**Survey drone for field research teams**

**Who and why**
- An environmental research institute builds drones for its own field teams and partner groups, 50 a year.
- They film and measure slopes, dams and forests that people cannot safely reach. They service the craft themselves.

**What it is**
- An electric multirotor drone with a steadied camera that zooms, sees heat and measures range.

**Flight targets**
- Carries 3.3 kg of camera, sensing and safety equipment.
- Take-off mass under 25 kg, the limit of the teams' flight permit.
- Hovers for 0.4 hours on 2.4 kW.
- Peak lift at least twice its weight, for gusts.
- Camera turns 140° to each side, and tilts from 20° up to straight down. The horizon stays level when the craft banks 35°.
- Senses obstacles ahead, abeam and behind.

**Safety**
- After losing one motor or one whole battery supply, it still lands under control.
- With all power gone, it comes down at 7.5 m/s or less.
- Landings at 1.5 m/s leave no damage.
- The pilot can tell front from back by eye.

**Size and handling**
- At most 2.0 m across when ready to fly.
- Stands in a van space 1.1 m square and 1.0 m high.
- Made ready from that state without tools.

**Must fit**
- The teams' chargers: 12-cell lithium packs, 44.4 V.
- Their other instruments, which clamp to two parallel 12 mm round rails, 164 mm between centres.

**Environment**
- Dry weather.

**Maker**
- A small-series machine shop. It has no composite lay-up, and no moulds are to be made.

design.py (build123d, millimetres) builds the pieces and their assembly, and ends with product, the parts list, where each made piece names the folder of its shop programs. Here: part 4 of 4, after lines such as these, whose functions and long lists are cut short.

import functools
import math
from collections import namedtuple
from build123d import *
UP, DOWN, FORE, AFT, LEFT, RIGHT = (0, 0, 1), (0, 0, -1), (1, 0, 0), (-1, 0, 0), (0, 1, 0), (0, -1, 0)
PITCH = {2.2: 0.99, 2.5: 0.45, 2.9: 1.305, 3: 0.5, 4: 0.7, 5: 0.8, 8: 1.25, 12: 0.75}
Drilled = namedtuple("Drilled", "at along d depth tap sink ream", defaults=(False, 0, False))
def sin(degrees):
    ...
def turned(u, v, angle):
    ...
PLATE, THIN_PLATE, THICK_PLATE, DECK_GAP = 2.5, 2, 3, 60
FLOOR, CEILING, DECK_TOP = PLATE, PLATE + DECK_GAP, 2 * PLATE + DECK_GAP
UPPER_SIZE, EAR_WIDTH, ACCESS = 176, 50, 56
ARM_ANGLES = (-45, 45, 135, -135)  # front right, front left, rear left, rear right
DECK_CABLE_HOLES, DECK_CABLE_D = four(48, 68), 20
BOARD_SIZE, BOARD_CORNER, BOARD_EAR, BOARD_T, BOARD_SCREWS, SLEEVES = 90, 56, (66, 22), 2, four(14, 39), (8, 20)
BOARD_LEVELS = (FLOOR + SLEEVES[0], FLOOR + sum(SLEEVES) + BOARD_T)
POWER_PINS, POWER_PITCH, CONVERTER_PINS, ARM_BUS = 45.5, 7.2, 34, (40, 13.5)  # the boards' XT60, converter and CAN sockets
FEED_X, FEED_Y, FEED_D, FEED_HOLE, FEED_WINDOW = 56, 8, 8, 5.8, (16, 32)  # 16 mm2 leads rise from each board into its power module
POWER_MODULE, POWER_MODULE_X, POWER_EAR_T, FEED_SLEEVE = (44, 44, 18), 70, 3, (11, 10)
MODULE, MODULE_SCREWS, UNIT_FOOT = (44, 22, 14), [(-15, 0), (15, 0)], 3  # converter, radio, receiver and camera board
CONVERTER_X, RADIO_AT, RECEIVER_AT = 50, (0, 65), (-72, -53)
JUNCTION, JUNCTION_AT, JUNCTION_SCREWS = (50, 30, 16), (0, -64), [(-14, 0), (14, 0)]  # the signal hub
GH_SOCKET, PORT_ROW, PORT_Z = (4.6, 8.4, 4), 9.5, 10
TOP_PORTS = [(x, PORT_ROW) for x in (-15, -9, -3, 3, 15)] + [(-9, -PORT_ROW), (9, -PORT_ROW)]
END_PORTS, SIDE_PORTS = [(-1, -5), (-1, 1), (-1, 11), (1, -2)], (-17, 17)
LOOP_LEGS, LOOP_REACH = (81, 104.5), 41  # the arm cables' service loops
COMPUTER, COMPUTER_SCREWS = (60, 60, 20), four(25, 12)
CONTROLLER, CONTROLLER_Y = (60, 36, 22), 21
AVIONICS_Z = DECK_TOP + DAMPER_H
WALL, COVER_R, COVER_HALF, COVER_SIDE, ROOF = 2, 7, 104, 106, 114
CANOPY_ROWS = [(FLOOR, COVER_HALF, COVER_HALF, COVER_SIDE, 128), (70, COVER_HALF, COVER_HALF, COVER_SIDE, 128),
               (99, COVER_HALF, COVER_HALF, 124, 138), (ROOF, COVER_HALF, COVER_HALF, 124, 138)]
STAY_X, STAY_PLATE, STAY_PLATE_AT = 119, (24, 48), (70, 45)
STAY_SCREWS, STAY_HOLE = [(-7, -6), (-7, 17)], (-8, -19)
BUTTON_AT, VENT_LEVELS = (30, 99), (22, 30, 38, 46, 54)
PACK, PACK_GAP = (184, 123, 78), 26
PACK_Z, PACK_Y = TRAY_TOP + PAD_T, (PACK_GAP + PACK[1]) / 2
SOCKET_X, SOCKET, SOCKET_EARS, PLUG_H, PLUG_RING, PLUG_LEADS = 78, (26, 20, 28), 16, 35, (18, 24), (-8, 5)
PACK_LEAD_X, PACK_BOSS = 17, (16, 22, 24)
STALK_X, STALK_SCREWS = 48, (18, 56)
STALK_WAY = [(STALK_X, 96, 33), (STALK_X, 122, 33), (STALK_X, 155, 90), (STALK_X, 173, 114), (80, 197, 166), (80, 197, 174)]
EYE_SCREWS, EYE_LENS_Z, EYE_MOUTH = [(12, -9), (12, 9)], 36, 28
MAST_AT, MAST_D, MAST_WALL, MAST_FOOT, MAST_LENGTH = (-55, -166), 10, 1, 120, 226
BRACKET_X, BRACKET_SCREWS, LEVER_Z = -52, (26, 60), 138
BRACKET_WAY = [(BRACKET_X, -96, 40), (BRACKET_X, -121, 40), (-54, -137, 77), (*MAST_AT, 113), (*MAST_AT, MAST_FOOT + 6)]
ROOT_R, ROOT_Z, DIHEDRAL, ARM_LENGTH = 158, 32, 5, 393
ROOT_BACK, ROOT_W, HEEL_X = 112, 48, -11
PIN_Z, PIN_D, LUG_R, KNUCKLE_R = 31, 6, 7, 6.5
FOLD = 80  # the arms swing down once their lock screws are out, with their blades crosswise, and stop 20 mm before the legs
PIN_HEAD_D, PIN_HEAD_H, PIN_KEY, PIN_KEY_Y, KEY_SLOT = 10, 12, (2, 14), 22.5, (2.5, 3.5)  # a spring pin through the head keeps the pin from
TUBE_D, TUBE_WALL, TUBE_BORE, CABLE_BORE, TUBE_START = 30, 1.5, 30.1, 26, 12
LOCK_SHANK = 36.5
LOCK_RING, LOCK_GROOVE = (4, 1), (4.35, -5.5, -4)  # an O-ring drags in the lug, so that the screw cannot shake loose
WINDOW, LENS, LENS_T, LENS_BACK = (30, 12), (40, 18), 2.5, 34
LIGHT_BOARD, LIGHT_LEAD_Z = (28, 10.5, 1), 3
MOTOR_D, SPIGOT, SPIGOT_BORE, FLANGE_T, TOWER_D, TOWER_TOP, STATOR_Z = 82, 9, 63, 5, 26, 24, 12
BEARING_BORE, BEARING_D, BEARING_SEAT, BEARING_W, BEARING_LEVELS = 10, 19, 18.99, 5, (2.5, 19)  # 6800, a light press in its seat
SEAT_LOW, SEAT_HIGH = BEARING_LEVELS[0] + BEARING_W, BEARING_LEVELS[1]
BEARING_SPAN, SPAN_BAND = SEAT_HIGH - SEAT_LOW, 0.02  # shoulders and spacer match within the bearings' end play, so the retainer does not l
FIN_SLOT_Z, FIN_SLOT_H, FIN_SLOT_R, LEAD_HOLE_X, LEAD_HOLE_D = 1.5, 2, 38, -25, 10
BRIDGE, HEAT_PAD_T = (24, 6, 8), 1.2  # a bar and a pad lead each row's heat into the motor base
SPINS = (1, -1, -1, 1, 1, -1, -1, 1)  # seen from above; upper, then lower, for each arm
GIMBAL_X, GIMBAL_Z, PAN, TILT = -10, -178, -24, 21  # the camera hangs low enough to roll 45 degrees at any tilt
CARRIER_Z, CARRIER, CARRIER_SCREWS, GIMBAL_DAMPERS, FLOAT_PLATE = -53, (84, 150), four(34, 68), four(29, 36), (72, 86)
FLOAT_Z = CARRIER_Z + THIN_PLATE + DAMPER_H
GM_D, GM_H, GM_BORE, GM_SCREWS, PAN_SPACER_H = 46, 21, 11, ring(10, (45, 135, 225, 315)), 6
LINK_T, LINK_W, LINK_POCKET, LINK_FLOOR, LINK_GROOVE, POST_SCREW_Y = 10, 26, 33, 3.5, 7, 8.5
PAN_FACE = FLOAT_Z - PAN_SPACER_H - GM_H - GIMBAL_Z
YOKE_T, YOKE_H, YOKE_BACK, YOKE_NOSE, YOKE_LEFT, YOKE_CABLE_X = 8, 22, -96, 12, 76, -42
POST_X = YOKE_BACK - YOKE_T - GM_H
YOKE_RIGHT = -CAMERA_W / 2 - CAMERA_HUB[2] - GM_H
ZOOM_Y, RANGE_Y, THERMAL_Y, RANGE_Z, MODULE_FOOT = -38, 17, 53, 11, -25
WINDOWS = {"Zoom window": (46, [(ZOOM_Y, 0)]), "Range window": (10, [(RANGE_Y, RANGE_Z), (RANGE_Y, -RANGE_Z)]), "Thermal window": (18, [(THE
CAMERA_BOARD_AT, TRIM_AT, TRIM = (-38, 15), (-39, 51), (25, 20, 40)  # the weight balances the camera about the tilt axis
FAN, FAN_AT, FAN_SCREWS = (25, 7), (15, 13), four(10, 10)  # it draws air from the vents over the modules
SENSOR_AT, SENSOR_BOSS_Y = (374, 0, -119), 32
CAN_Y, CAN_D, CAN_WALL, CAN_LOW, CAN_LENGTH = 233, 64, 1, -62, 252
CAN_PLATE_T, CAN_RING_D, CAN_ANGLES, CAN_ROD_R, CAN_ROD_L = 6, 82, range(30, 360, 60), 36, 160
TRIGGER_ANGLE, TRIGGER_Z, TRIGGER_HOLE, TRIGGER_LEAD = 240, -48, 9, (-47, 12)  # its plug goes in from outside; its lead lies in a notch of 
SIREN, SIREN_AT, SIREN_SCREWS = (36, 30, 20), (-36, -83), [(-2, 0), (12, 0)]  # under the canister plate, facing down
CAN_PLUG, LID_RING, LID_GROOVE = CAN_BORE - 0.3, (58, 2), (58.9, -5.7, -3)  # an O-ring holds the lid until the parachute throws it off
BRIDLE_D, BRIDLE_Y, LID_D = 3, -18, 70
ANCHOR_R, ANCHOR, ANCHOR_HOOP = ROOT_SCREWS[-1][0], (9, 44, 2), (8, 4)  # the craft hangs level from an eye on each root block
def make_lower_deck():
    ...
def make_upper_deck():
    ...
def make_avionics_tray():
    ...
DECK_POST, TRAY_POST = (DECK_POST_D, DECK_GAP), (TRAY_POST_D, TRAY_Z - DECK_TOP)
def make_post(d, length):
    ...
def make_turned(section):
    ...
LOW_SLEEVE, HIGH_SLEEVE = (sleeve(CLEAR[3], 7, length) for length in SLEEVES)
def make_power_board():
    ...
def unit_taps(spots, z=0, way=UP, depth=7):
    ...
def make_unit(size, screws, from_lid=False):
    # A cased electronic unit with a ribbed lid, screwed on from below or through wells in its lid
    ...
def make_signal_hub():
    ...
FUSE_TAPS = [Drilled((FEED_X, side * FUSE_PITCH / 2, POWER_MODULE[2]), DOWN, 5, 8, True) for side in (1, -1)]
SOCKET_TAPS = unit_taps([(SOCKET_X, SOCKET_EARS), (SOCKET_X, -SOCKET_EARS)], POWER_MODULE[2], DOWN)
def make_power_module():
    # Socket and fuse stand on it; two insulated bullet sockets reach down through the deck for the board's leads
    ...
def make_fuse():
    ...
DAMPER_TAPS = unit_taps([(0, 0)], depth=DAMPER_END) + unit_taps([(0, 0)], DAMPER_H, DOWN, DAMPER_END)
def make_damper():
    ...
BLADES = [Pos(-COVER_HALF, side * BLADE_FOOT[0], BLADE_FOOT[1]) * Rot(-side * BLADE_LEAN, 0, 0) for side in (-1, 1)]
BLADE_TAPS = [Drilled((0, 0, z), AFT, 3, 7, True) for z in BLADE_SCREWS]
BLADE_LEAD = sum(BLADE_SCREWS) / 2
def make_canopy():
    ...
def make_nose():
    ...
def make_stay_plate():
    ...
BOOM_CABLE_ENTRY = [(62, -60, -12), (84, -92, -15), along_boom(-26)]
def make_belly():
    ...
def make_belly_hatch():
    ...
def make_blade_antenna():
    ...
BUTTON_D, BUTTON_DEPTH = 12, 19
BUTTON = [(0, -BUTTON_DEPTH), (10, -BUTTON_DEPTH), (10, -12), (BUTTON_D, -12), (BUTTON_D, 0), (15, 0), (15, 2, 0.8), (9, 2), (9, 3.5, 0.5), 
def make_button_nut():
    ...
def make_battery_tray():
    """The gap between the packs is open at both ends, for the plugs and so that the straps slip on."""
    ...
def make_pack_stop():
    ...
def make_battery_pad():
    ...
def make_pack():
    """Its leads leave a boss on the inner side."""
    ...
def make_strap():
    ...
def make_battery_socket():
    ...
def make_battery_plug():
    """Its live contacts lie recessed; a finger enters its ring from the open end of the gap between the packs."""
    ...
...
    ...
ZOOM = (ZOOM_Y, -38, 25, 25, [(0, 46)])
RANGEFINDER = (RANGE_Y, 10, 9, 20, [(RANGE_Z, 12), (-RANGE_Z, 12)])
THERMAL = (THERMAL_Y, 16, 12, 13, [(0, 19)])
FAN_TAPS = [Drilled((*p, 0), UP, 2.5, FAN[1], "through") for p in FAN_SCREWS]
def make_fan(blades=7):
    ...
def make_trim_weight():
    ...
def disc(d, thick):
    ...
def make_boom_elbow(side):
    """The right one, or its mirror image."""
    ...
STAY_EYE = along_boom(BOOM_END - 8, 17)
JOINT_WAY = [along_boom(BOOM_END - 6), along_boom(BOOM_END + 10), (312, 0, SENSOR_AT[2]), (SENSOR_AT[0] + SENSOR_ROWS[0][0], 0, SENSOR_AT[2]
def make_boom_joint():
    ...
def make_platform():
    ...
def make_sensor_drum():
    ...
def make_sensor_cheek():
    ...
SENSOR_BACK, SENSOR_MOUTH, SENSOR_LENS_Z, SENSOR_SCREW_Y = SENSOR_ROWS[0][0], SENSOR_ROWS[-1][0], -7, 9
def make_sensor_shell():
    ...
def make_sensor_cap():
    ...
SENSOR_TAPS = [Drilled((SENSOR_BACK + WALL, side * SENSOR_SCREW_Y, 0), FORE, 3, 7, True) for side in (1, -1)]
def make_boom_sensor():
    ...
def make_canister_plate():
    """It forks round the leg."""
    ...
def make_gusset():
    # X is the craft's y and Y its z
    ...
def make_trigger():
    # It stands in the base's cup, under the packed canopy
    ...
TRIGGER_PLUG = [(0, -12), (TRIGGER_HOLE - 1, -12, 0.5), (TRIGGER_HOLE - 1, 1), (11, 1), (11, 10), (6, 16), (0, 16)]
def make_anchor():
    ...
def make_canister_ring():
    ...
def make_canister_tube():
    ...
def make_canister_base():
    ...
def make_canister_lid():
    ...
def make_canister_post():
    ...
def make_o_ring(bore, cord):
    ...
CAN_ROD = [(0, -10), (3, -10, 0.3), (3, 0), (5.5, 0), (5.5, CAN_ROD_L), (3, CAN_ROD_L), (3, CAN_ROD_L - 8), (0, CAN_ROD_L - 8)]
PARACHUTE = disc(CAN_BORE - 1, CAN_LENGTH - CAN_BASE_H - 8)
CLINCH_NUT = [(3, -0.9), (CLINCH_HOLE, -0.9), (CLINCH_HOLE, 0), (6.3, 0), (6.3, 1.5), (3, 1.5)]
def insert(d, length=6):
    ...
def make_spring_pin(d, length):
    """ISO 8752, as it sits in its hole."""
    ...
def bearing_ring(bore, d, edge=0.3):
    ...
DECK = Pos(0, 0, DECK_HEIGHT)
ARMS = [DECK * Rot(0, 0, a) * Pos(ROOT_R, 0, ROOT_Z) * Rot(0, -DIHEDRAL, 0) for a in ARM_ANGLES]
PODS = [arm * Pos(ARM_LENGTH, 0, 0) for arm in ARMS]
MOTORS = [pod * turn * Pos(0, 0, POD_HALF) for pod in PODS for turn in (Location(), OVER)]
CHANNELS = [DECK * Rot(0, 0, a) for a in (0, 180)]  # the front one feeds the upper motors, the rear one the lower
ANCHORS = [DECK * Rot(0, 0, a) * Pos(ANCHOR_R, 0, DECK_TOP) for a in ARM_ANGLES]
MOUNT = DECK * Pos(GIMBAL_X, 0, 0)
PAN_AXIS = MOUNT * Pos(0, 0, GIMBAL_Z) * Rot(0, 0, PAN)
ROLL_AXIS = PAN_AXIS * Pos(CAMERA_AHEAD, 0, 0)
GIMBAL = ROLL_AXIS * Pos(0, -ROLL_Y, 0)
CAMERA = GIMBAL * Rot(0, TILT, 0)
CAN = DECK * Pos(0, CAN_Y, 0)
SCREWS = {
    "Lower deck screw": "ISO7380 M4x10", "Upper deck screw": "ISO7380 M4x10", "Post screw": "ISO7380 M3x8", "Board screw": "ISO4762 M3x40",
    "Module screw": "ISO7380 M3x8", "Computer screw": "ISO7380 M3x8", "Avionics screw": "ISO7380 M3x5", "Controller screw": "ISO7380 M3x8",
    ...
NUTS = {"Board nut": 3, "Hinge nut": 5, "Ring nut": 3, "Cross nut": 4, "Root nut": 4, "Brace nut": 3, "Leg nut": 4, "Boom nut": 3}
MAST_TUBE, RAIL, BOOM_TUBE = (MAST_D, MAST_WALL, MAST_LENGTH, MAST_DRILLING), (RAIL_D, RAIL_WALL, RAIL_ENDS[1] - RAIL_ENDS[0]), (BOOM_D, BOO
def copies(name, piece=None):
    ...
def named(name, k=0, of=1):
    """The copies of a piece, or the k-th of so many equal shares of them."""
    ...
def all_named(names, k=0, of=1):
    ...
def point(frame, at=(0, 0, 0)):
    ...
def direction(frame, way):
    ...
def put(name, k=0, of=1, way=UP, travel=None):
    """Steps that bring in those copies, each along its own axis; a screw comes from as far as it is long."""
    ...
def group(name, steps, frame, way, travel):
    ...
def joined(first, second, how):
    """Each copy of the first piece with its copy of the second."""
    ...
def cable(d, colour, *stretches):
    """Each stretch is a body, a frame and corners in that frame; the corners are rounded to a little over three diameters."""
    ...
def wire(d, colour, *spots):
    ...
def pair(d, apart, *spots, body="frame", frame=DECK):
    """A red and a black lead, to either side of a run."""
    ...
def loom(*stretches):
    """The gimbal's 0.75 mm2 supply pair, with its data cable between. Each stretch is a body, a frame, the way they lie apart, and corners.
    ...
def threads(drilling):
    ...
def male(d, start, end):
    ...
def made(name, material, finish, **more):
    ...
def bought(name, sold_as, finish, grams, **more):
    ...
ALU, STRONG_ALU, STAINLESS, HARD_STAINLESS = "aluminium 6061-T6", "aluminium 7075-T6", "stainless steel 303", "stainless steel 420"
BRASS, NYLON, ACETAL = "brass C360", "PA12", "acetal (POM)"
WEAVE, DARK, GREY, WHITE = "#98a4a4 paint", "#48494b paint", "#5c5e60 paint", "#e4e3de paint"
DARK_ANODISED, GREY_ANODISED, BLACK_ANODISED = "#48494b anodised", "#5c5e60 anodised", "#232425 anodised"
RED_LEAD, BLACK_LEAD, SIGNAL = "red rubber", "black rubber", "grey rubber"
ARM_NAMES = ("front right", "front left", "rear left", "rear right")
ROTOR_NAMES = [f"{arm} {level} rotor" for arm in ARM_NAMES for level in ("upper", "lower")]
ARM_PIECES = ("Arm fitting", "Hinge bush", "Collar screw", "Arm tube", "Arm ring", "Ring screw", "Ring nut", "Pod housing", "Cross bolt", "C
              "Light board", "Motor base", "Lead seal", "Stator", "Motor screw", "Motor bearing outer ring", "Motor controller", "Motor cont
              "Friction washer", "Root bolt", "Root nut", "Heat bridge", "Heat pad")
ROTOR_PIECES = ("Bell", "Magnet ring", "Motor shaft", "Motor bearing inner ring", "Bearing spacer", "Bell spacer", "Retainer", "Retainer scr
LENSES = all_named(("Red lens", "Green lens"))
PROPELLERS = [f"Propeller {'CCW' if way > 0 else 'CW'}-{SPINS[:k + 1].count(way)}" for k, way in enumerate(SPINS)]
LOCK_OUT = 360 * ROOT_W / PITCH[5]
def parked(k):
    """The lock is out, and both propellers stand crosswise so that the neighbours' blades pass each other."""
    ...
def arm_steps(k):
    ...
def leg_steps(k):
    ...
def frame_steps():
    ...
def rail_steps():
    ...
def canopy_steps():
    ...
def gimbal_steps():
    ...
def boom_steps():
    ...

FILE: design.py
def canister_steps():
    steps = (put("Canister tube") + group("launcher", put("Canister base") + put("Parachute trigger", travel=35), CAN, DOWN, 38) + put("Canister post", way=FORE) + put("Canister screw")
             + put("Canister plate", travel=195) + put("Canister gusset", way=LEFT) + put("Gusset screw") + put("Siren") + put("Siren screw")
             + put("Trigger plug", travel=14) + put("Canister rod") + put("Canister ring", travel=30) + put("Canister ring screw") + put("Parachute", travel=220)
             + group("lid", put("Canister lid") + put("Lid ring", way=DOWN), CAN, UP, 12))
    beside_arm = [{"put": named("Gusset bolt"), "path": [[60.5, 0, 0], [0, 35, 0], [0, 0, 180]]}]
    return group("canister", steps, DECK, LEFT, 60) + put("Canister plate screw") + beside_arm + put("Leg bolt") + put("Leg nut")


def last_steps():
    tray = put("Battery tray") + put("Battery pad") + put("Pack stop") + put("Pack stop screw")
    steps = group("tray", tray, DECK, UP, 20) + put("Tray screw") + put("Battery pack", 0, 2, travel=90)
    steps += put("Battery pack", 1, 2, travel=90) + [{"put": named("Battery strap"), "in_place": "threaded"}] + put("Battery plug", travel=90)
    for k, motor in enumerate(MOTORS):
        steps += [{"put": [PROPELLERS[k]], "from": direction(motor, UP), "travel": 12}] + put("Propeller plate", k, 8) + put("Propeller screw", k, 8)
    return steps


def arm_cables(k):
    """For each motor a power pair and a bus cable from its board, and three phase leads; and the light's lead.
    Between board and root block each lies in a loop, one over the other, that pays out as the arm folds."""
    body, diagonal, side, runs = f"{ARM_NAMES[k]} arm", DECK * Rot(0, 0, ARM_ANGLES[k]), (-1) ** k, []
    (inner, outer), apex = LOOP_LEGS, side * LOOP_REACH
    middle = ROOT_Z - (ROOT_R - outer) * sin(DIHEDRAL)
    for level, end, motor in zip(BOARD_LEVELS[::-1], (1, -1), MOTORS[2 * k:]):
        leads = [(3.5, colour, (POWER_PINS, pole * POWER_PITCH / 2), pole * 6, 5, 5.5 if pole == side else 15) for pole, colour in ((1, RED_LEAD), (-1, BLACK_LEAD))]
        for d, colour, (r, t), y, z, layer in (*leads, (2.5, SIGNAL, (ARM_BUS[0], side * ARM_BUS[1]), -side * 10.3, 3.6, 1.6)):
            height = middle + end * layer
            loop = ("frame", diagonal, (r, t, level + 5), (r + 8, t, level + 5), (inner, t, height), (inner, apex, height), (outer, apex, height), (outer, y, middle + end * min(z, layer)))
            joint = ("frame", ARMS[k], (-12, y, end * z)), (body, ARMS[k], (TUBE_START, y, end * z))
            runs.append(cable(d, colour, loop, *joint, (body, PODS[k], (TERMINAL_X[0], y, end * z))))
        runs += [cable(PHASE_D, BLACK_LEAD, (body, motor, (LEAD_HOLE_X, y, -SPIGOT), (LEAD_HOLE_X, y, 8))) for y in PHASE_LEADS]
    return runs + pair(1.2, (0, 2, 0), (TERMINAL_X[1], 0, LIGHT_LEAD_Z), (LENS_BACK - LIGHT_BOARD[2], 0, LIGHT_LEAD_Z), body=body, frame=PODS[k])


def bridle():
    """Four legs of one length, each spliced to its eye. Tear-off tape holds them along the canopy; they meet, and their slack lies, in the canister."""
    top, edge, apart, (flare, *_, corner), runs = CAN_LOW + CAN_LENGTH, COVER_HALF - 2.2, BRIDLE_D / 2 + 0.1, CANOPY_ROWS[2], []
    for angle in ARM_ANGLES:
        end, side = (math.copysign(1, v) for v in turned(1, 0, angle))
        beside, z, over, y = PACK_Y + PACK[1] / 2 + 5 + 2 * side, ROOF + apart - 2 - 2 * side, top + 19 - 2 * side, CAN_Y + BRIDLE_Y - side * apart
        rise = [(*turned(ANCHOR_R, 0, angle), DECK_TOP + ANCHOR_HOOP[0] + 2), (*turned(corner + 3, 0, angle), flare - 2)]
        round_roof = [(end * edge, -COVER_HALF, z)] * (side < 0) + [(end * edge, beside, z), (end * apart, beside, z)]
        runs.append(wire(BRIDLE_D, "#cfd0cc fabric", *rise, *round_roof, (end * apart, CAN_Y - 44 + 2 * side, over), (end * apart, y, over), (end * apart, y, top - 8)))
    return runs


def power_cables():
    """For each channel: the pack's leads in an arch, which lets the plug lift; the feed from its board up into its module; 5 V to its flight controller; and a feed to the converter."""
    runs, top = [], DECK_TOP + POWER_MODULE[2]
    plug_x, plug_z, arch, end = SOCKET_X + PLUG_LEADS[0], top + SOCKET[2] + PLUG_H, PACK_Z + PACK[2] - 10, CONTROLLER[0] / 2
    for at, level in zip(CHANNELS, BOARD_LEVELS[::-1]):
        runs += pair(FEED_D, (0, PLUG_LEADS[1], 0), (PACK_LEAD_X, 0, PACK_Z + PACK_BOSS[2]), (PACK_LEAD_X, 0, arch), (plug_x, 0, arch), (plug_x, 0, plug_z), frame=at)
        runs += pair(FEED_D, (0, FEED_Y, 0), (FEED_X, 0, level + BOARD_T), (FEED_X, 0, DECK_TOP - FEED_SLEEVE[1]), frame=at)
        runs += pair(1.4, (0, 0.75, 0), (67, 17, top), (67, 17, top + 11), (end, 17, top + 11), frame=at)
    reach, outlet = MODULE[0] / 2 - 1, CONVERTER_X - 7
    for side, level in zip((-1, 1), BOARD_LEVELS):
        z, y = level + 5, side * 72
        runs += pair(1.8, (0.7, side * 0.7, 0.7), (0, side * CONVERTER_PINS, z), (0, y, z), (51, y, z), (51, y, -8), (51, side * reach, -8))
    return runs + pair(1.6, (0.6, 0.6, 0.6), (outlet, reach, -8), (outlet, 38, -8), (24, 38, -8), (24, COMPUTER[1] / 2 - 1, -8))


def signal_cables():
    """The hub gathers all that the flight controllers share; its plugs and the radios' are reached through the roof's opening."""
    (_, middle), (length, width, height), lid = JUNCTION_AT, JUNCTION, AVIONICS_Z + THIN_PLATE + CONTROLLER[2]
    riser, level, module_top, (notch_x, notch_z) = UPPER_SIZE / 2 + 5, DECK_TOP + PORT_Z, DECK_TOP + POWER_MODULE[2], TRIGGER_LEAD
    top_port = lambda k, lane: [(TOP_PORTS[k][0], middle + TOP_PORTS[k][1], z) for z in (lane, DECK_TOP + height - GH_SOCKET[2])]
    end_port = lambda k, x: [(u, middle + END_PORTS[k][1], level) for u in (x, END_PORTS[k][0] * (length / 2 - GH_SOCKET[2]))]
    side_port = lambda k, x: [(x, -riser, level), (SIDE_PORTS[k], -riser, level), (SIDE_PORTS[k], middle - width / 2 + GH_SOCKET[2], level)]
    plug = lambda r, beside=0: Vector(0, CAN_Y, TRIGGER_Z) + Vector(*turned(CAN_D / 2 + r, beside, TRIGGER_ANGLE))
    stalk = lambda side: [(x, side * y, z) for x, y, z in STALK_WAY[:0:-1]] + [(STALK_X, side * riser, STALK_WAY[0][2])]
    runs = [wire(2.5, SIGNAL, *[(TOP_PORTS[k][0], side * CONTROLLER_Y, z) for z in (lid, 109)], *top_port(k, 109)) for k, side in ((2, -1), (3, 1))]
    runs += [wire(2.5, SIGNAL, (end * 88, -18, module_top), (end * 88, -18, 100), (end * 40, -46, 100), *top_port(k, 100)) for k, end in ((4, 1), (0, -1))]
    runs += [wire(2.5, SIGNAL, (0, 0, board + BOARD_T + 4), (0, 0, lane), (0, -52, lane), (-46, middle + END_PORTS[k][1], lane), *end_port(k, -46))
             for k, (board, lane) in enumerate(zip(BOARD_LEVELS, (26, 52)))]
    runs += [wire(2, SIGNAL, *end_port(2, RECEIVER_AT[0] + MODULE[1] / 2)),
             wire(2, SIGNAL, (BUTTON_DEPTH - COVER_HALF, *BUTTON_AT), (-70, *BUTTON_AT), (-52, BUTTON_AT[0], 109), *top_port(1, 109)),
             wire(3, SIGNAL, (*MAST_AT, MAST_FOOT + MAST_LENGTH + 2), *BRACKET_WAY[-2:0:-1], (BRACKET_X, -riser, BRACKET_WAY[0][2]), *side_port(0, BRACKET_X)),
             wire(3, SIGNAL, *stalk(-1), *side_port(1, STALK_X)),
             wire(3, SIGNAL, *stalk(1), (STALK_X, riser, 104), *top_port(6, 104)),
             wire(2.5, SIGNAL, plug(16), plug(30), (notch_x, 172, notch_z), (notch_x, riser, notch_z), (notch_x, riser, 104), *top_port(5, 104)),
             wire(1.6, SIGNAL, plug(16, 2.1), plug(24, 2.1), plug(24, 2.1) + Vector(0, 0, 40), (plug(24, 2.1).X, CAN_Y + SIREN_AT[1] + SIREN[0] / 2, TRIGGER_Z + 40)),
             wire(4, SIGNAL, (20, -COMPUTER[1] / 2, -14), (20, -46, -14), (46, middle + END_PORTS[3][1], -14), *end_port(3, 46)),
             wire(2.5, SIGNAL, (8, COMPUTER[1] / 2, -14), (8, 46, -14), (46, 67, -14), (46, 67, 74), (MODULE[0] / 2, 67, 74)),
             wire(3, SIGNAL, (COMPUTER[0] / 2, -27, -17), (44, -27, -17), *BOOM_CABLE_ENTRY, *JOINT_WAY[1:-1], (SENSOR_AT[0] + SENSOR_BACK + WALL, 0, SENSOR_AT[2]))]
    right, left = ((blade * Pos(0, 0, BLADE_LEAD)).position for blade in BLADES)
    return runs + [wire(2, BLACK_LEAD, (*RECEIVER_AT, DECK_TOP + MODULE[2]), (*RECEIVER_AT, right.Z), right + Vector(16, 0, 0), right),
                   wire(2, BLACK_LEAD, (-MODULE[0] / 2, 60, 72), (-66, 60, 72), left + Vector(18, 0, 0), left)]


def stays():
    return [wire(2.5, "blackened steel", (STAY_X + THIN_PLATE / 2, side * (STAY_PLATE_AT[0] + STAY_HOLE[0]), STAY_PLATE_AT[1] + STAY_HOLE[1]),
                 (STAY_EYE.X - 5, -side * STAY_EYE.Y, STAY_EYE.Z)) for side in (-1, 1)]


def gimbal_cables():
    """Supply and data run through the three hollow shafts, from each motor's driver to the next, and on to the camera board, which feeds the three modules and the fan."""
    groove, back, inner, outer = PAN_FACE - 7, POST_X - 7, YOKE_RIGHT + 10, YOKE_RIGHT - YOKE_T - 4.5
    foot, wall, arrive, leave, under = FLOAT_Z - PAN_SPACER_H, GM_BORE / 2 - 0.5, 8, 11, -COMPUTER[2] - 7
    (x, y), beside, z, lid = CAMERA_BOARD_AT, ZOOM_Y - ZOOM[2] - 3.5, MODULE_FOOT + MODULE[2] / 2, MODULE_FOOT + MODULE[2]
    front, right = x + MODULE[1] / 2, y - MODULE[0] / 2
    runs = [wire(2, colour, (start, v, top), (start, v, under), (GIMBAL_X, v, under), (GIMBAL_X, v, foot + 4), (GIMBAL_X + wall, v, foot - arrive))
            for colour, start, v, top in ((RED_LEAD, CONVERTER_X, 2.1, -MODULE[2]), (SIGNAL, 14, 0, -COMPUTER[2]), (BLACK_LEAD, CONVERTER_X, -2.1, -MODULE[2]))]
    runs += loom(("frame", PAN_AXIS, LEFT, (wall, 0, foot - GIMBAL_Z - leave)), ("pan", PAN_AXIS, LEFT, (0, 0, groove)),
                 ("pan", ROLL_AXIS, LEFT, (back, 0, groove), (back, 0, 0), (POST_X + arrive, 0, -wall)))
    runs += loom(("pan", ROLL_AXIS, UP, (POST_X + leave, wall, 0)), ("roll", ROLL_AXIS, UP, (POST_X + GM_H, 0, 0), (YOKE_BACK + 8, 0, 0)),
                 ("roll", GIMBAL, UP, (YOKE_BACK + 8, -58, 0), (YOKE_BACK + 38, inner, 0), (YOKE_CABLE_X, inner, 0), (YOKE_CABLE_X, outer, 0), (0, outer, 0),
                  (0, YOKE_RIGHT, 0), (wall, YOKE_RIGHT + arrive, 0)))
    runs += loom(("roll", CAMERA, UP, (-wall, YOKE_RIGHT + leave, 0)), ("tilt", CAMERA, UP, (0, YOKE_RIGHT + GM_H, 0), (0, beside, 0), (x - 4, beside, 0)),
                 ("tilt", CAMERA, (0, 1, 1), (x - 4, y, 0)), ("tilt", CAMERA, LEFT, (x - 4, y, lid)))
    runs += pair(1, (0, 0.6, 0), (x - 9, y + 6, lid), (x - 9, y + 6, FAN_AT[1] - FAN[0] / 2), body="tilt", frame=CAMERA)
    modules = ([(x + 6, right, z), (x + 6, ZOOM_Y + ZOOM[2], z)], [(front, RANGE_Y, z), (RANGEFINDER[1], RANGE_Y, z)],
               [(front, y + 17, z), (-14, y + 17, z), (4, THERMAL_Y, z), (THERMAL[1], THERMAL_Y, z)])
    return runs + [cable(2, SIGNAL, ("tilt", CAMERA, *spots)) for spots in modules]


if __name__ == "__main__":
    assembly = Compound(children=[
        *copies("Lower deck", make_lower_deck()),  # Lower deck
        *copies("Upper deck", make_upper_deck()),  # Upper deck
        *copies("Root block", make_root_block()),  # Root block
        *copies("Leg socket", make_leg_socket()),  # Leg socket
        *copies("Lower deck screw"),  # Lower deck screw
        *copies("Upper deck screw"),  # Upper deck screw
        *copies("Bridle eye", make_anchor()),  # Bridle eye
        *copies("Bridle eye screw"),  # Bridle eye screw
        *copies("Deck post", make_post(*DECK_POST)),  # Deck post
        *copies("Tray post", make_post(*TRAY_POST)),  # Tray post
        *copies("Post screw"),  # Post screw
        *copies("Low sleeve", make_turned(LOW_SLEEVE)),  # Low sleeve
        *copies("High sleeve", make_turned(HIGH_SLEEVE)),  # High sleeve
        *copies("Power board", make_power_board()),  # Power board
        *copies("Board screw"),  # Board screw
        *copies("Board nut"),  # Board nut
        *copies("Power module", make_power_module()),  # Power module
        *copies("Power module screw"),  # Power module screw
        *copies("Converter 12 V", make_unit(MODULE, MODULE_SCREWS, from_lid=True)),  # Converter 12 V
        *copies("Main fuse", make_fuse()),  # Main fuse
        *copies("Fuse screw"),  # Fuse screw
        *copies("Radio", make_unit(MODULE, MODULE_SCREWS, from_lid=True)),  # Radio
        *copies("Receiver", make_unit(MODULE, MODULE_SCREWS, from_lid=True)),  # Receiver
        *copies("Signal hub", make_signal_hub()),  # Signal hub
        *copies("Module screw"),  # Module screw
        *copies("Upper deck nut", make_turned(CLINCH_NUT)),  # Upper deck nut
        *copies("Computer", make_unit(COMPUTER, COMPUTER_SCREWS, from_lid=True)),  # Computer
        *copies("Computer screw"),  # Computer screw
        *copies("Lower deck nut", make_turned(CLINCH_NUT)),  # Lower deck nut
        *copies("Avionics tray", make_avionics_tray()),  # Avionics tray
        *copies("Avionics damper", make_damper()),  # Avionics damper
        *copies("Avionics screw"),  # Avionics screw
        *copies("Flight controller", make_unit(CONTROLLER, MODULE_SCREWS)),  # Flight controller
        *copies("Controller screw"),  # Controller screw
        *copies("Canopy", make_canopy()),  # Canopy
        *copies("Nose", make_nose()),  # Nose
        *copies("Belly", make_belly()),  # Belly
        *copies("Canopy insert", make_turned(insert(3))),  # Canopy insert
        *copies("Canopy screw"),  # Canopy screw
        *copies("Belly nut", make_turned(CLINCH_NUT)),  # Belly nut
        *copies("Belly screw"),  # Belly screw
        *copies("Belly hatch", make_belly_hatch()),  # Belly hatch
        *copies("Hatch insert", make_turned(insert(3))),  # Hatch insert
        *copies("Hatch screw"),  # Hatch screw
        *copies("Nose screw"),  # Nose screw
        *copies("Stay plate", make_stay_plate()),  # Stay plate
        *copies("Stay plate screw"),  # Stay plate screw
        *copies("Blade antenna", make_blade_antenna()),  # Blade antenna
        *copies("Antenna screw"),  # Antenna screw
        *copies("Arming button", make_turned(BUTTON)),  # Arming button
        *copies("Button nut", make_button_nut()),  # Button nut
        *copies("Deck grommet", make_turned(grommet(17, DECK_CABLE_D, PLATE))),  # Deck grommet
        *copies("Left stalk", make_stalk(1)),  # Left stalk
        *copies("Right stalk", make_stalk(-1)),  # Right stalk
        *copies("Mast bracket", make_mast_bracket()),  # Mast bracket
        *copies("Wall screw"),  # Wall screw
        *copies("Red hood", make_hood()),  # Red hood
        *copies("Avoid camera", make_avoid_camera()),  # Avoid camera
        *copies("Hood screw"),  # Hood screw
        *copies("Avoid camera screw"),  # Avoid camera screw
        *copies("Mast", make_tube(*MAST_TUBE)),  # Mast
        *copies("Mast head", make_mast_head()),  # Mast head
        *copies("Satellite antenna", make_satellite_antenna()),  # Satellite antenna
        *copies("Mast key screw"),  # Mast key screw
        *copies("Mast insert", make_turned(insert(4))),  # Mast insert
        *copies("Mast lever", make_mast_lever()),  # Mast lever
        *copies("Battery tray", make_battery_tray()),  # Battery tray
        *copies("Tray screw"),  # Tray screw
        *copies("Pack stop", make_pack_stop()),  # Pack stop
        *copies("Pack stop screw"),  # Pack stop screw
        *copies("Battery pad", make_battery_pad()),  # Battery pad
        *copies("Battery pack", make_pack()),  # Battery pack
        *copies("Battery strap", make_strap()),  # Battery strap
        *copies("Battery socket", make_battery_socket()),  # Battery socket
        *copies("Battery plug", make_battery_plug()),  # Battery plug
        *copies("Socket screw"),  # Socket screw
        *copies("Arm fitting", make_arm_fitting()),  # Arm fitting
        *copies("Hinge bush", make_turned(BUSH)),  # Hinge bush
        *copies("Hinge pin", make_hinge_pin()),  # Hinge pin
        *copies("Hinge key", make_spring_pin(*PIN_KEY)),  # Hinge key
        *copies("Friction washer", make_turned(FRICTION_WASHER)),  # Friction washer
        *copies("Disc spring pack", make_turned(DISC_PACK)),  # Disc spring pack
        *copies("Hinge nut"),  # Hinge nut
        *copies("Lock screw", make_lock_screw()),  # Lock screw
        *copies("Lock ring", make_o_ring(*LOCK_RING)),  # Lock ring
        *copies("Collar screw"),  # Collar screw
        *copies("Root bolt"),  # Root bolt
        *copies("Root nut"),  # Root nut
        *copies("Arm tube", make_tube(*ARM_TUBE)),  # Arm tube
        *copies("Arm ring", make_tube_ring(*ARM_RING)),  # Arm ring
        *copies("Ring screw"),  # Ring screw
        *copies("Ring nut"),  # Ring nut
        *copies("Pod housing", make_pod_housing()),  # Pod housing
        *copies("Cross bolt"),  # Cross bolt
        *copies("Cross nut"),  # Cross nut
        *copies("Red lens", make_lens()),  # Red lens
        *copies("Green lens", make_lens()),  # Green lens
        *copies("Light board", make_light_board()),  # Light board
        *copies("Motor base", make_motor_base()),  # Motor base
        *copies("Lead seal", make_lead_seal()),  # Lead seal
        *copies("Stator", make_stator()),  # Stator
        *copies("Motor screw"),  # Motor screw
        *copies("Motor bearing outer ring", make_turned(bearing_ring(13.4, BEARING_D))),  # Motor bearing outer ring
        *copies("Motor bearing inner ring", make_turned(bearing_ring(BEARING_BORE, 12.9))),  # Motor bearing inner ring
        *copies("Motor controller", make_esc()),  # Motor controller
        *copies("Motor controller screw"),  # Motor controller screw
        *copies("Heat bridge", make_block(*BRIDGE)),  # Heat bridge
        *copies("Heat pad", make_block(*BRIDGE[:2], HEAT_PAD_T)),  # Heat pad
        *copies("Bell", make_bell()),  # Bell
        *copies("Magnet ring", make_magnet_ring()),  # Magnet ring
        *copies("Motor shaft", make_shaft()),  # Motor shaft
        *copies("Bearing spacer", make_turned(BEARING_SPACER)),  # Bearing spacer
        *copies("Bell spacer", make_turned(BELL_SPACER)),  # Bell spacer
        *copies("Retainer", make_turned(RETAINER)),  # Retainer
        *copies("Retainer screw"),  # Retainer screw
        *copies("Propeller CCW", make_propeller(1)),  # Propeller CCW
        *copies("Propeller CW", make_propeller(-1)),  # Propeller CW
        *copies("Propeller plate", make_prop_plate()),  # Propeller plate
        *copies("Propeller screw"),  # Propeller screw
        *copies("Leg", make_leg()),  # Leg
        *copies("Leg plug", make_leg_plug()),  # Leg plug
        *copies("Skid", make_tube(*SKID)),  # Skid
        *copies("Skid brace", make_skid_brace()),  # Skid brace
        *copies("Skid cap", make_skid_cap()),  # Skid cap
        *copies("Skid screw"),  # Skid screw
        *copies("Brace bolt"),  # Brace bolt
        *copies("Brace nut"),  # Brace nut
        *copies("Leg bolt"),  # Leg bolt
        *copies("Gusset bolt"),  # Gusset bolt
        *copies("Leg nut"),  # Leg nut
        *copies("Rail", make_tube(*RAIL)),  # Rail
        *copies("Rail hanger", make_hanger()),  # Rail hanger
        *copies("Rail clamp", make_rail_clamp()),  # Rail clamp
        *copies("Hanger screw"),  # Hanger screw
        *copies("Pinch screw"),  # Pinch screw
        *copies("Carrier plate", make_carrier_plate()),  # Carrier plate
        *copies("Carrier screw"),  # Carrier screw
        *copies("Gimbal damper", make_damper()),  # Gimbal damper
        *copies("Floating plate", make_floating_plate()),  # Floating plate
        *copies("Damper screw"),  # Damper screw
        *copies("Pan spacer", make_pan_spacer()),  # Pan spacer
        *copies("Pan motor screw"),  # Pan motor screw
        *copies("Gimbal motor stator", make_gimbal_stator()),  # Gimbal motor stator
        *copies("Gimbal motor rotor", make_gimbal_rotor()),  # Gimbal motor rotor
        *copies("Pan arm", make_pan_arm()),  # Pan arm
        *copies("Roll post", make_roll_post()),  # Roll post
        *copies("Link cap", make_turned(LINK_CAP)),  # Link cap
        *copies("Link screw"),  # Link screw
        *copies("Corner screw"),  # Corner screw
        *copies("Yoke", make_yoke()),  # Yoke
        *copies("Yoke screw"),  # Yoke screw
        *copies("Cable bush", make_turned(cable_bush(LINK_FLOOR))),  # Cable bush
        *copies("Long cable bush", make_turned(cable_bush(YOKE_T))),  # Long cable bush
        *copies("Idler bearing outer ring", make_turned(bearing_ring(7.3, 11))),  # Idler bearing outer ring
        *copies("Idler bearing inner ring", make_turned(bearing_ring(5, 6.9))),  # Idler bearing inner ring
        *copies("Idler pin", make_turned(IDLER_PIN)),  # Idler pin
        *copies("Camera shell", make_camera_shell()),  # Camera shell
        *copies("Camera bezel", make_camera_bezel()),  # Camera bezel
        *copies("Camera hub", make_camera_hub()),  # Camera hub
        *copies("Zoom block", make_camera_module(*ZOOM)),  # Zoom block
        *copies("Rangefinder", make_camera_module(*RANGEFINDER)),  # Rangefinder
        *copies("Thermal core", make_camera_module(*THERMAL)),  # Thermal core
        *copies("Camera board", make_unit(MODULE, MODULE_SCREWS)),  # Camera board
        *copies("Trim weight", make_trim_weight()),  # Trim weight
        *copies("Camera fan", make_fan()),  # Camera fan
        *copies("Fan screw"),  # Fan screw
        *copies("Hub motor screw"),  # Hub motor screw
        *copies("Hub shell screw"),  # Hub shell screw
        *copies("Camera screw"),  # Camera screw
        *copies("Bezel screw"),  # Bezel screw
        *copies("Zoom window", make_turned(disc(WINDOWS["Zoom window"][0], GLASS_T))),  # Zoom window
        *copies("Range window", make_turned(disc(WINDOWS["Range window"][0], GLASS_T))),  # Range window
        *copies("Thermal window", make_turned(disc(WINDOWS["Thermal window"][0], GLASS_T))),  # Thermal window
        *copies("Right boom elbow", make_boom_elbow(-1)),  # Right boom elbow
        *copies("Left boom elbow", make_boom_elbow(1)),  # Left boom elbow
        *copies("Boom joint", make_boom_joint()),  # Boom joint
        *copies("Boom tube", make_tube(*BOOM_TUBE)),  # Boom tube
        *copies("Boom clip", make_tube_ring(*BOOM_CLIP)),  # Boom clip
        *copies("Boom screw"),  # Boom screw
        *copies("Boom nut"),  # Boom nut
        *copies("Sensor platform", make_platform()),  # Sensor platform
        *copies("Platform screw"),  # Platform screw
        *copies("Sensor drum", make_sensor_drum()),  # Sensor drum
        *copies("Sensor cheek", make_sensor_cheek()),  # Sensor cheek
        *copies("Cradle screw"),  # Cradle screw
        *copies("Sensor shell", make_sensor_shell()),  # Sensor shell
        *copies("Sensor cap", make_sensor_cap()),  # Sensor cap
        *copies("Boom sensor", make_boom_sensor()),  # Boom sensor
        *copies("Sensor screw"),  # Sensor screw
        *copies("Trunnion insert", make_turned(insert(4))),  # Trunnion insert
        *copies("Trunnion screw"),  # Trunnion screw
        *copies("Canister plate", make_canister_plate()),  # Canister plate
        *copies("Canister plate screw"),  # Canister plate screw
        *copies("Canister gusset", make_gusset()),  # Canister gusset
        *copies("Gusset screw"),  # Gusset screw
        *copies("Siren", make_unit(SIREN, SIREN_SCREWS)),  # Siren
        *copies("Siren screw"),  # Siren screw
        *copies("Canister tube", make_canister_tube()),  # Canister tube
        *copies("Canister base", make_canister_base()),  # Canister base
        *copies("Canister lid", make_canister_lid()),  # Canister lid
        *copies("Lid ring", make_o_ring(*LID_RING)),  # Lid ring
        *copies("Parachute", make_turned(PARACHUTE)),  # Parachute
        *copies("Parachute trigger", make_trigger()),  # Parachute trigger
        *copies("Trigger plug", make_turned(TRIGGER_PLUG)),  # Trigger plug
        *copies("Canister post", make_canister_post()),  # Canister post
        *copies("Canister screw"),  # Canister screw
        *copies("Canister rod", make_turned(CAN_ROD)),  # Canister rod
        *copies("Canister ring", make_canister_ring()),  # Canister ring
        *copies("Canister ring screw"),  # Canister ring screw
    ])

    product = {
        "name": "Coaxial eight-rotor survey drone",
        "yearly": 50,
        "balances": True,
        "pieces": {
            **{name: {"bought": size, "finish": "stainless steel"} for name, size in SCREWS.items()},
            **{name: {"bought": f"ISO10511 M{d}", "finish": "stainless steel"} for name, d in NUTS.items()},
            **made("Lower deck", STRONG_ALU, BLACK_ANODISED), **made("Upper deck", STRONG_ALU, BLACK_ANODISED), **made("Avionics tray", ALU, BLACK_ANODISED), **made("Battery tray", ALU, BLACK_ANODISED),
            **made("Root block", ALU, DARK_ANODISED, threads=threads(ROOT_PIN_HOLES[2:])), **made("Leg socket", ALU, DARK_ANODISED),

            **made("Deck post", ALU, DARK_ANODISED), **made("Tray post", ALU, DARK_ANODISED), **made("Low sleeve", ACETAL, "white plastic"), **made("High sleeve", ACETAL, "white plastic"),
            **made("Power board", "FR4", "black plastic"), **made("Light board", "FR4", "white plastic"),
            **made("Canopy", NYLON, WHITE), **made("Nose", NYLON, WHITE), **made("Belly", NYLON, "#cfcfcc paint"), **made("Stay plate", ALU, "#a9a9ad anodised"),
            **made("Belly hatch", NYLON, "#cfcfcc paint"), **made("Pack stop", NYLON, DARK), **made("Heat bridge", ALU, "aluminium"), **made("Canister gusset", ALU, BLACK_ANODISED),
            **made("Left stalk", NYLON, WHITE), **made("Right stalk", NYLON, WHITE), **made("Red hood", NYLON, "#c40a0e paint"),
            **made("Mast bracket", NYLON, DARK), **made("Mast", ALU, WEAVE), **made("Mast head", ALU, DARK_ANODISED), **made("Battery pad", "rubber EPDM", "black rubber"),
            **made("Arm fitting", ALU, GREY_ANODISED), **made("Hinge pin", HARD_STAINLESS, "stainless steel"),
            **made("Lock screw", HARD_STAINLESS, "stainless steel", threads=[male(5, -LOCK_SHANK - 1.5, 1 - ROOT_W)]),
            **made("Arm tube", ALU, WEAVE), **made("Arm ring", NYLON, DARK), **made("Pod housing", ALU, GREY_ANODISED),
            **made("Red lens", "resin", "#ff4a44 plastic", folder="lens"), **made("Green lens", "resin", "#cdf760 plastic", folder="lens"),
            **made("Motor base", ALU, DARK_ANODISED), **made("Bell", ALU, BLACK_ANODISED), **made("Motor shaft", HARD_STAINLESS, "stainless steel"),
            **made("Bearing spacer", STAINLESS, "stainless steel"), **made("Bell spacer", STAINLESS, "stainless steel"), **made("Retainer", STAINLESS, "stainless steel"),
            **made("Propeller plate", ALU, BLACK_ANODISED),
            **made("Leg", STRONG_ALU, WEAVE), **made("Leg plug", NYLON, "white plastic"), **made("Skid", ALU, WEAVE), **made("Skid brace", ALU, GREY_ANODISED),
            **made("Rail", ALU, WEAVE), **made("Rail hanger", ALU, DARK_ANODISED), **made("Rail clamp", ALU, BLACK_ANODISED), **made("Carrier plate", ALU, BLACK_ANODISED), **made("Floating plate", ALU, BLACK_ANODISED),
            **made("Pan spacer", ALU, GREY_ANODISED), **made("Pan arm", ALU, GREY_ANODISED), **made("Roll post", ALU, GREY_ANODISED), **made("Link cap", ALU, DARK_ANODISED), **made("Yoke", ALU, GREY_ANODISED),
            **made("Camera shell", NYLON, GREY), **made("Camera bezel", NYLON, DARK), **made("Camera hub", NYLON, GREY), **made("Trim weight", BRASS, "brass"),
            **made("Right boom elbow", NYLON, GREY), **made("Left boom elbow", NYLON, GREY), **made("Boom tube", ALU, WEAVE), **made("Boom clip", NYLON, GREY),
            **made("Boom joint", NYLON, GREY), **made("Sensor platform", ALU, BLACK_ANODISED), **made("Sensor drum", NYLON, DARK), **made("Sensor cheek", NYLON, "#8f9092 paint"),
            **made("Sensor shell", NYLON, "#6c6d6f paint"), **made("Sensor cap", NYLON, WHITE),
            **made("Canister plate", ALU, BLACK_ANODISED), **made("Canister tube", ALU, "#7f8b8b paint"), **made("Canister base", ALU, DARK_ANODISED), **made("Canister lid", ACETAL, "#48494b plastic"),
            **made("Canister post", ALU, GREY_ANODISED), **made("Canister ring", ALU, BLACK_ANODISED),
            **bought("Stator", "frameless outrunner motor 7210, 135 rpm/V, 48 V 30 A", "copper", 135),
            **bought("Magnet ring", "frameless outrunner motor 7210, 135 rpm/V, 48 V 30 A", "steel", 55),
            **{f"Motor bearing {half} ring": {"bought": "BEARING 6800"} for half in ("inner", "outer")},
            **{f"Idler bearing {half} ring": {"bought": "BEARING 685"} for half in ("inner", "outer")},
            **bought("Motor controller", "round field-oriented motor controller 60 V, 30 A, 60 A peak, CAN, 12 V light output", "#1d4d2b plastic", 45),
            **bought("Propeller CCW", "carbon propeller 26 x 7.8 CCW", "#2b2c2d plastic", 66, material="carbon fibre"),
            **bought("Propeller CW", "carbon propeller 26 x 7.8 CW", "#2b2c2d plastic", 66, material="carbon fibre"),
            **bought("Hinge bush", "plain bush 6 x 8 x 8", "bronze", 1.2, material="sintered bronze"),
            **bought("Hinge key", "slotted spring pin 2 x 14, 2.3 across before fitting", "stainless steel", 0.2, material="stainless spring steel 301"),
            **bought("Friction washer", "fibre friction washer 6.1 x 13 x 1", "#6b4a2f plastic", 0.15, material="phenolic laminate"),
            **bought("Disc spring pack", "ten disc springs DIN 2093 A 12.5, five and five, between two washers: 8.8 high, 2.7 kN at 8.4", "stainless steel", 5, material="stainless spring steel 301"),
            **bought("Heat pad", "thermal pad 24 x 6 x 1.5, 6 W/mK", "#9fb4c7 rubber", 0.6, material="silicone"),
            **bought("Skid cap", "tube end cap 25", "#454647 rubber", 16, material="rubber"),
            **bought("Battery pack", "lithium polymer battery 12S 44.4 V 12.5 Ah 25C with protection board and thermistor", "#8d8e92 plastic", 3150),
            **bought("Battery strap", "webbing strap 18 x 600 with cam buckle, 1 kN", "#4d3a3d fabric", 18, material="fabric", flexible=True),
            **bought("Battery socket", "anti-spark connector 150 A, 300 A peak, board part", "black plastic", 22),
            **bought("Battery plug", "anti-spark connector 150 A, 300 A peak, cable plug with finger ring", "#3a3b3c plastic", 24),
            **bought("Deck grommet", "thin-wall grommet 20", "black rubber", 1, material="rubber"),
            **bought("Cable bush", "push-in cable grommet 11 x 3.5", "black rubber", 0.2, material="rubber"),
            **bought("Long cable bush", "push-in cable grommet 11 x 8", "black rubber", 0.3, material="rubber"),
            **bought("Lead seal", "three-hole cable grommet 10", "black rubber", 0.4, material="rubber"),
            **bought("Power module", "power module 60 V 150 A, 300 A peak: solid-state switch with stop input, Hall current sensor, fused 5 V 5 A converter", "aluminium", 85,
                     threads=threads(FUSE_TAPS + SOCKET_TAPS)),
            **bought("Converter 12 V", "DC converter 60 V to 12 V 10 A, with two diode-coupled inputs and outlets fused at 7.5 A and 3 A", "aluminium", 34),
            **bought("Main fuse", "bolt-down fuse BF1 150 A 58 V", "#8d8e92 plastic", 6),
            **bought("Signal hub", "junction box for two autopilots: two CAN buses, Ethernet, stop line, 5 V from either of two inputs", "black plastic", 30),
            **bought("Radio", "video and telemetry radio 12 V 5 W", "aluminium", 26),
            **bought("Receiver", "2.4 GHz control receiver 5 V, with a switch output for the stop line", "black plastic", 16),
            **bought("Flight controller", "flight controller 5 V with three inertial units and barometer", "#d9701a plastic", 70, threads=threads(unit_taps(MODULE_SCREWS))),
            **bought("Computer", "companion computer 12 V 10 W", "aluminium", 110),
            # On these the gimbal swings at 12 Hz and the flight controllers at 18, against 45 Hz and more from the rotors.
            **bought("Gimbal damper", "hollow silicone ball mount 14 x 12 M3, 2.2 N/mm", "black rubber", 2, threads=threads(DAMPER_TAPS)),
            **bought("Avionics damper", "hollow silicone ball mount 14 x 11 M3, 0.6 N/mm", "black rubber", 2, threads=threads(DAMPER_TAPS)),
            **bought("Blade antenna", "blade antenna 2.4 GHz", "#e3e0d0 plastic", 12, threads=threads(BLADE_TAPS)),
            **bought("Satellite antenna", "satellite receiver with compass, 5 V, CAN, keyed 10 mm spigot", "white plastic", 18),
            **bought("Mast lever", "clamp lever M4 x 11 with dog point", "#48494b plastic", 9, threads=[male(4, 11, 0)]),
            **bought("Avoid camera", "detect-and-avoid camera module 12 V 2 W, 130 degree lens", "black plastic", 75, threads=threads(unit_taps(EYE_SCREWS))),
            **bought("Arming button", "latching panel push button M12, IP67, 5 V", "#c40a0e plastic", 6, threads=[male(BUTTON_D, 0, -12)]),
            **bought("Button nut", "panel nut M12 x 0.75", "stainless steel", 1, threads=threads([Drilled((0, 0, 0), UP, BUTTON_D, 2.5)])),
            "Canopy insert": {"bought": "INSERT M3x6"}, "Mast insert": {"bought": "INSERT M4x6"},
            "Trunnion insert": {"bought": "INSERT M4x6"}, "Idler pin": {"bought": "ISO2338 5x20"},
            "Hatch insert": {"bought": "INSERT M3x6"},
            **{name: {"bought": "CLINCH M3", "material": HARD_STAINLESS, "finish": "stainless steel"} for name in ("Belly nut", "Lower deck nut", "Upper deck nut")},
            "Lid ring": {"bought": "ORING {}x{}".format(*LID_RING)}, "Lock ring": {"bought": "ORING {}x{}".format(*LOCK_RING)},
            **bought("Gimbal motor stator", "hollow-shaft gimbal motor 46 x 21, 12 V 1.7 A, with bearings, encoder, driver and settable end stops", DARK, 64, threads=threads(GM_STATOR_TAPS)),
            **bought("Gimbal motor rotor", "hollow-shaft gimbal motor 46 x 21, 12 V 1.7 A, with bearings, encoder, driver and settable end stops", GREY, 46, threads=threads(GM_ROTOR_TAPS)),
            **bought("Zoom block", "zoom camera block 30x, 12 V 4 W", "#2c2a55 plastic", 260, threads=threads(camera_taps(ZOOM_Y))),
            **bought("Rangefinder", "laser rangefinder module 5 V 1 W", "black plastic", 45, threads=threads(camera_taps(RANGE_Y))),
            **bought("Thermal core", "thermal camera core 640 x 512, 5 V 1 W", "black plastic", 75, threads=threads(camera_taps(THERMAL_Y))),
            **bought("Camera board", "gimbal inertial unit and video encoder 12 V 3 W, with 5 V out", "aluminium", 26, threads=threads(unit_taps(MODULE_SCREWS))),
            **bought("Camera fan", "fan 25 x 7, 5 V 0.4 W", "black plastic", 5, threads=threads(FAN_TAPS)),
            **bought("Zoom window", "coated optical window 46 x 1.5", "#4b5596 glass", 6, material="glass"),
            **bought("Range window", "coated optical window 10 x 1.5", "#202228 glass", 0.3, material="glass"),
            **bought("Thermal window", "germanium window 18 x 1.5", "#202228 glass", 2, material="glass"),
            **bought("Boom sensor", "forward obstacle lidar module 12 V 3 W, 70 degrees, 100 m", "#303133 plastic", 130, threads=threads(SENSOR_TAPS)),
            # The canister holds no larger canopy: it brings the craft down on its skids at 6.7 m/s, which damages the craft and can badly hurt anyone it strikes.
            **bought("Parachute", "pressure-packed parachute 2.1 m, drag area 7.6 m2, in a sleeve 61 x 210, with a bridle of four 3 mm Dyneema legs, 9 kN each", "#d9701a plastic", 340),
            **bought("Parachute trigger", "parachute launcher 5 V with its own protected cell and thermistor, fall and tilt sensor, and outputs for motor cut and siren", "aluminium", 120),
            **bought("Trigger plug", "circular plug 8 mm, six poles, push-pull", "black plastic", 5),
            **bought("Siren", "piezo siren 110 dB at 1 m with its own lithium cell and trigger input", "black plastic", 30, threads=threads(unit_taps(SIREN_SCREWS))),
            **bought("Bridle eye", "stainless pad eye 44 x 9, holes 34 apart, 4 kN", "stainless steel", 8, material="stainless steel 316"),
            **bought("Canister rod", "aluminium standoff M3 x 160, male and female", GREY_ANODISED, 10, material=ALU,
                     threads=[male(3, 0, -10), *threads([Drilled((0, 0, CAN_ROD_L), DOWN, 3, 8)])]),
        },
        "bodies": {
            "frame": ["Lower deck-1"],
            **{f"{arm} arm": all_named(ARM_PIECES, k, 4) + [LENSES[k]] for k, arm in enumerate(ARM_NAMES)},
            **{f"{arm} lock": all_named(("Lock screw", "Lock ring"), k, 4) for k, arm in enumerate(ARM_NAMES)},
            **{rotor: all_named(ROTOR_PIECES, k, 8) + [PROPELLERS[k]] for k, rotor in enumerate(ROTOR_NAMES)},
            "pan": ["Gimbal motor rotor-1", "Gimbal motor stator-2", *all_named(("Pan arm", "Roll post", "Cable bush", "Link cap", "Link screw", "Corner screw"))],
            "roll": ["Gimbal motor rotor-2", "Gimbal motor stator-3", *named("Long cable bush")[1:], *all_named(("Yoke", "Yoke screw", "Idler bearing outer ring"))],
            "tilt": ["Gimbal motor rotor-3", *all_named(("Camera shell", "Camera bezel", "Camera hub", "Zoom block", "Rangefinder", "Thermal core", "Camera board", "Trim weight",
                                                         "Hub motor screw", "Hub shell screw", "Camera screw", "Bezel screw", "Idler pin", "Idler bearing inner ring",
                                                         "Camera fan", "Fan screw", *WINDOWS))],
        },
        # Screws in tapped metal are set with medium threadlocker, except the lock screws and the mast lever, which are turned by hand.
        "joins": [
            *[join for pair in (("Canopy insert", "Canopy"), ("Mast insert", "Mast bracket"), ("Trunnion insert", "Sensor shell"), ("Battery plug", "Battery socket"),
                                ("Hinge bush", "Arm fitting"), ("Motor bearing outer ring", "Motor base"), ("Motor bearing inner ring", "Motor shaft"), ("Motor shaft", "Bell"),
                                ("Skid cap", "Skid"), ("Idler bearing inner ring", "Idler pin"), ("Lid ring", "Canister lid"), ("Lid ring", "Canister tube"),
                                ("Lock ring", "Lock screw"), ("Belly nut", "Lower deck"), ("Lower deck nut", "Lower deck"), ("Upper deck nut", "Upper deck"),
                                ("Hatch insert", "Belly"), ("Hinge key", "Hinge pin"), ("Trigger plug", "Parachute trigger")) for join in joined(*pair, "press")],
            *[[copy, link, "press"] for name in ("Link cap", "Cable bush") for copy, link in zip(named(name), ("Pan arm-1", "Roll post-1"))],
            *[[bush, copy, "press"] for bush, copy in zip(named("Long cable bush"), ["Floating plate-1"] + 3 * ["Yoke-1"])],
            *[join for pair in (("Stator", "Motor base"), ("Magnet ring", "Bell"), ("Arm tube", "Pod housing"), ("Mast head", "Mast"), ("Battery pad", "Battery tray"),
                                ("Boom tube", "Boom joint"), ("Sensor cap", "Sensor shell"), ("Idler bearing outer ring", "Yoke"), ("Idler pin", "Camera shell"),
                                ("Leg plug", "Leg"), ("Leg", "Leg socket"), ("Friction washer", "Arm fitting"), ("Heat bridge", "Motor base"), ("Heat pad", "Heat bridge"),
                                *[(name, "Camera bezel") for name in WINDOWS]) for join in joined(*pair, "glue")],
            *[[lens, copy, "glue"] for name in ("Pod housing", "Light board") for lens, copy in zip(LENSES, named(name))],
            *[join for pair in (("Arm fitting", "Arm tube"), ("Arm ring", "Arm tube"), ("Rail hanger", "Rail"), ("Rail clamp", "Rail"), ("Boom clip", "Boom tube"))
              for join in joined(*pair, "clamp")],
            ["Right boom elbow-1", "Rail-2", "clamp"], ["Left boom elbow-1", "Rail-1", "clamp"], ["Right boom elbow-1", "Boom tube-1", "clamp"], ["Left boom elbow-1", "Boom tube-2", "clamp"],
            *joined("Lead seal", "Motor base", "snap"),
            *[[copy, deck, "snap"] for k, deck in enumerate(("Lower deck-1", "Upper deck-1")) for copy in named("Deck grommet", k, 2)],
            *joined("Battery strap", "Battery pack", "tie"), *joined("Battery strap", "Battery tray", "tie"),
        ],
        "joints": [
            *[{"name": f"{arm} lock", "type": "screw", "on": "frame", "moves": f"{arm} lock", "at": point(at, (0, 0, PIN_Z)), "axis": direction(at, LEFT), "pitch": PITCH[5],
               "range": [0, LOCK_OUT], "comes_out": True} for arm, at in zip(ARM_NAMES, ARMS)],
            # Dry friction holds an arm at any angle; on oily washers it can drop, and the catch against that is still missing. Once it is folded, the lock screw goes back into its lugs.
            *[{"name": f"{arm} fold", "type": "hinge", "on": "frame", "moves": f"{arm} arm", "at": point(at, (0, 0, -PIN_Z)), "axis": direction(at, LEFT), "range": [0, FOLD],
               "after": parked(k), "holds_by": [f"Friction washer-{2 * k + 2}", f"Root block-{k + 1}"]} for k, (arm, at) in enumerate(zip(ARM_NAMES, ARMS))],
            *[{"name": rotor, "type": "hinge", "on": f"{ARM_NAMES[k // 2]} arm", "moves": rotor, "at": point(MOTORS[k]), "axis": direction(PODS[k // 2], UP)}
              for k, rotor in enumerate(ROTOR_NAMES)],
            {"name": "pan", "type": "hinge", "on": "frame", "moves": "pan", "at": point(PAN_AXIS), "axis": UP, "range": [-160 - PAN, 160 - PAN]},
            {"name": "roll", "type": "hinge", "on": "pan", "moves": "roll", "at": point(ROLL_AXIS), "axis": direction(GIMBAL, FORE), "range": [-45, 45]},
            {"name": "tilt", "type": "hinge", "on": "roll", "moves": "tilt", "at": point(GIMBAL), "axis": direction(GIMBAL, LEFT), "range": [-30 - TILT, 90 - TILT]},
        ],
        "stops": [{"joint": f"{arm} fold", "at": angle, "between": [f"Arm fitting-{k + 1}", f"Root block-{k + 1}"]} for k, arm in enumerate(ARM_NAMES) for angle in (0, FOLD)],
        "drives": [
            *[{"joint": rotor, "by": [f"Stator-{k + 1}", f"Magnet ring-{k + 1}"], "rated": 2.1, "peak": 4.2, "speed": 36000} for k, rotor in enumerate(ROTOR_NAMES)],
            *[{"joint": joint, "by": all_named(("Gimbal motor stator", "Gimbal motor rotor"), k, 3), "rated": 0.25, "peak": 0.5, "speed": 180}
              for k, joint in enumerate(("pan", "roll", "tilt"))],
        ],
        "tools": [{"on": "Carrier plate-1", "at": point(MOUNT, (0, 0, CARRIER_Z)), "payload_kg": 3.3}],  # an estimate: gimbal, boom and canister together
        # 44.4 V, two separate channels; either one's four motors can land the craft. Each takes 27 A in hover, 105 A at full thrust, 120 A rated and 240 A peak:
        #   pack, 150 A plug (300 A peak), 150 A fuse, the power module's switch and current sensor, 16 mm2 leads, power board.
        #   Front module and upper board: the four upper motor controllers. Rear module and lower board: the four lower ones. Each board also feeds the 12 V converter, behind 5 A and a diode.
        #   Each controller (30 A, 60 A peak) has a 40 A fuse on its board; it feeds its stator by three phase leads, and the upper one its pod's light.
        #   Each board carries a CAN bus of its own, with no supply in it.
        # 5 V 5 A, twice: each module feeds one flight controller from ahead of its switch. The hub takes 5 V from either, for receiver, satellite receiver and stop line.
        #   Through the hub both flight controllers have both motor buses, receiver, satellite receiver, both current sensors and the computer; the second takes over if the first falls silent.
        # 12 V 10 A: one outlet (7.5 A, 0.75 mm2) for the three gimbal motors with their encoders, the camera board, its modules and fan;
        #   the other (3 A) for the computer, radio, lidar and obstacle cameras, 22 W or 1.8 A.
        # Stop: a wire through the hub opens both modules' switches, with no software between. The pilot works it from afar by the receiver's switch output;
        #   so do the parachute trigger and the arming button, which latches and makes the craft safe to handle.
        # The parachute trigger has its own cell and senses a fall by itself: it fires with both channels dead. The hub charges it, and passes the pilot's order.
        #   As it fires, it sets off the siren by a lead of its own; the siren has its own cell too.
        # Leads that unplug at the hub or behind the belly's hatch are 100 mm longer than drawn
        # Each arm's six cables share a braided sleeve from the loop to the pod
        "cables": [*[run for k in range(len(ARMS)) for run in arm_cables(k)], *power_cables(), *signal_cables(), *gimbal_cables(), *stays(), *bridle()],
        "order": [*frame_steps(), *rail_steps(), *leg_steps(0), *leg_steps(1), *[step for k in range(len(ARMS)) for step in arm_steps(k)],
                  *canister_steps(), *canopy_steps(), *boom_steps(), *gimbal_steps(), *last_steps()],
        "show": [
            {"move": {**{rotor: way * 720 * (k + 1) for rotor, way in zip(ROTOR_NAMES, SPINS)}, **aim}, "seconds": 1.5, "steady": True}
            for k, aim in enumerate(({"pan": 110, "tilt": 60}, {"pan": -80, "tilt": 20, "roll": 25}, {"pan": 24, "tilt": -35, "roll": -25}, {"pan": 0, "tilt": 0, "roll": 0}))
        ],
        "tolerances": {
            name: {"general": "ISO 2768-mK", "datums": [[r, 0, z]], "features": [{"at": [r, 0, z + BEARING_SPAN], "place": SPAN_BAND}]}
            for name, r, z in (("Motor base", BEARING_D / 2 - 0.5, SEAT_LOW), ("Bearing spacer", BEARING_BORE / 2 + 0.5, 0))
        },
        "spec": {
            "grams": 20000,
            # The covers are vented, not sealed: it flies in dry weather.
            "volts": 44.4, "watts": 2400, "run_hours": 0.4,
            "loads": [{"on": copy, "newtons": 128, "way": direction(pod, UP), "at": point(pod)} for copy, pod in zip(named("Pod housing"), PODS)]
            + [{"on": "Bridle eye-1", "newtons": 520, "way": UP, "at": point(ANCHORS[0], (0, 0, ANCHOR_HOOP[0]))},  # a quarter of the opening shock at 10 g
               {"on": "Canister base-1", "newtons": 1000, "way": DOWN, "at": point(CAN, (0, 0, CAN_LOW))}],  # the launch's recoil
        },
    }
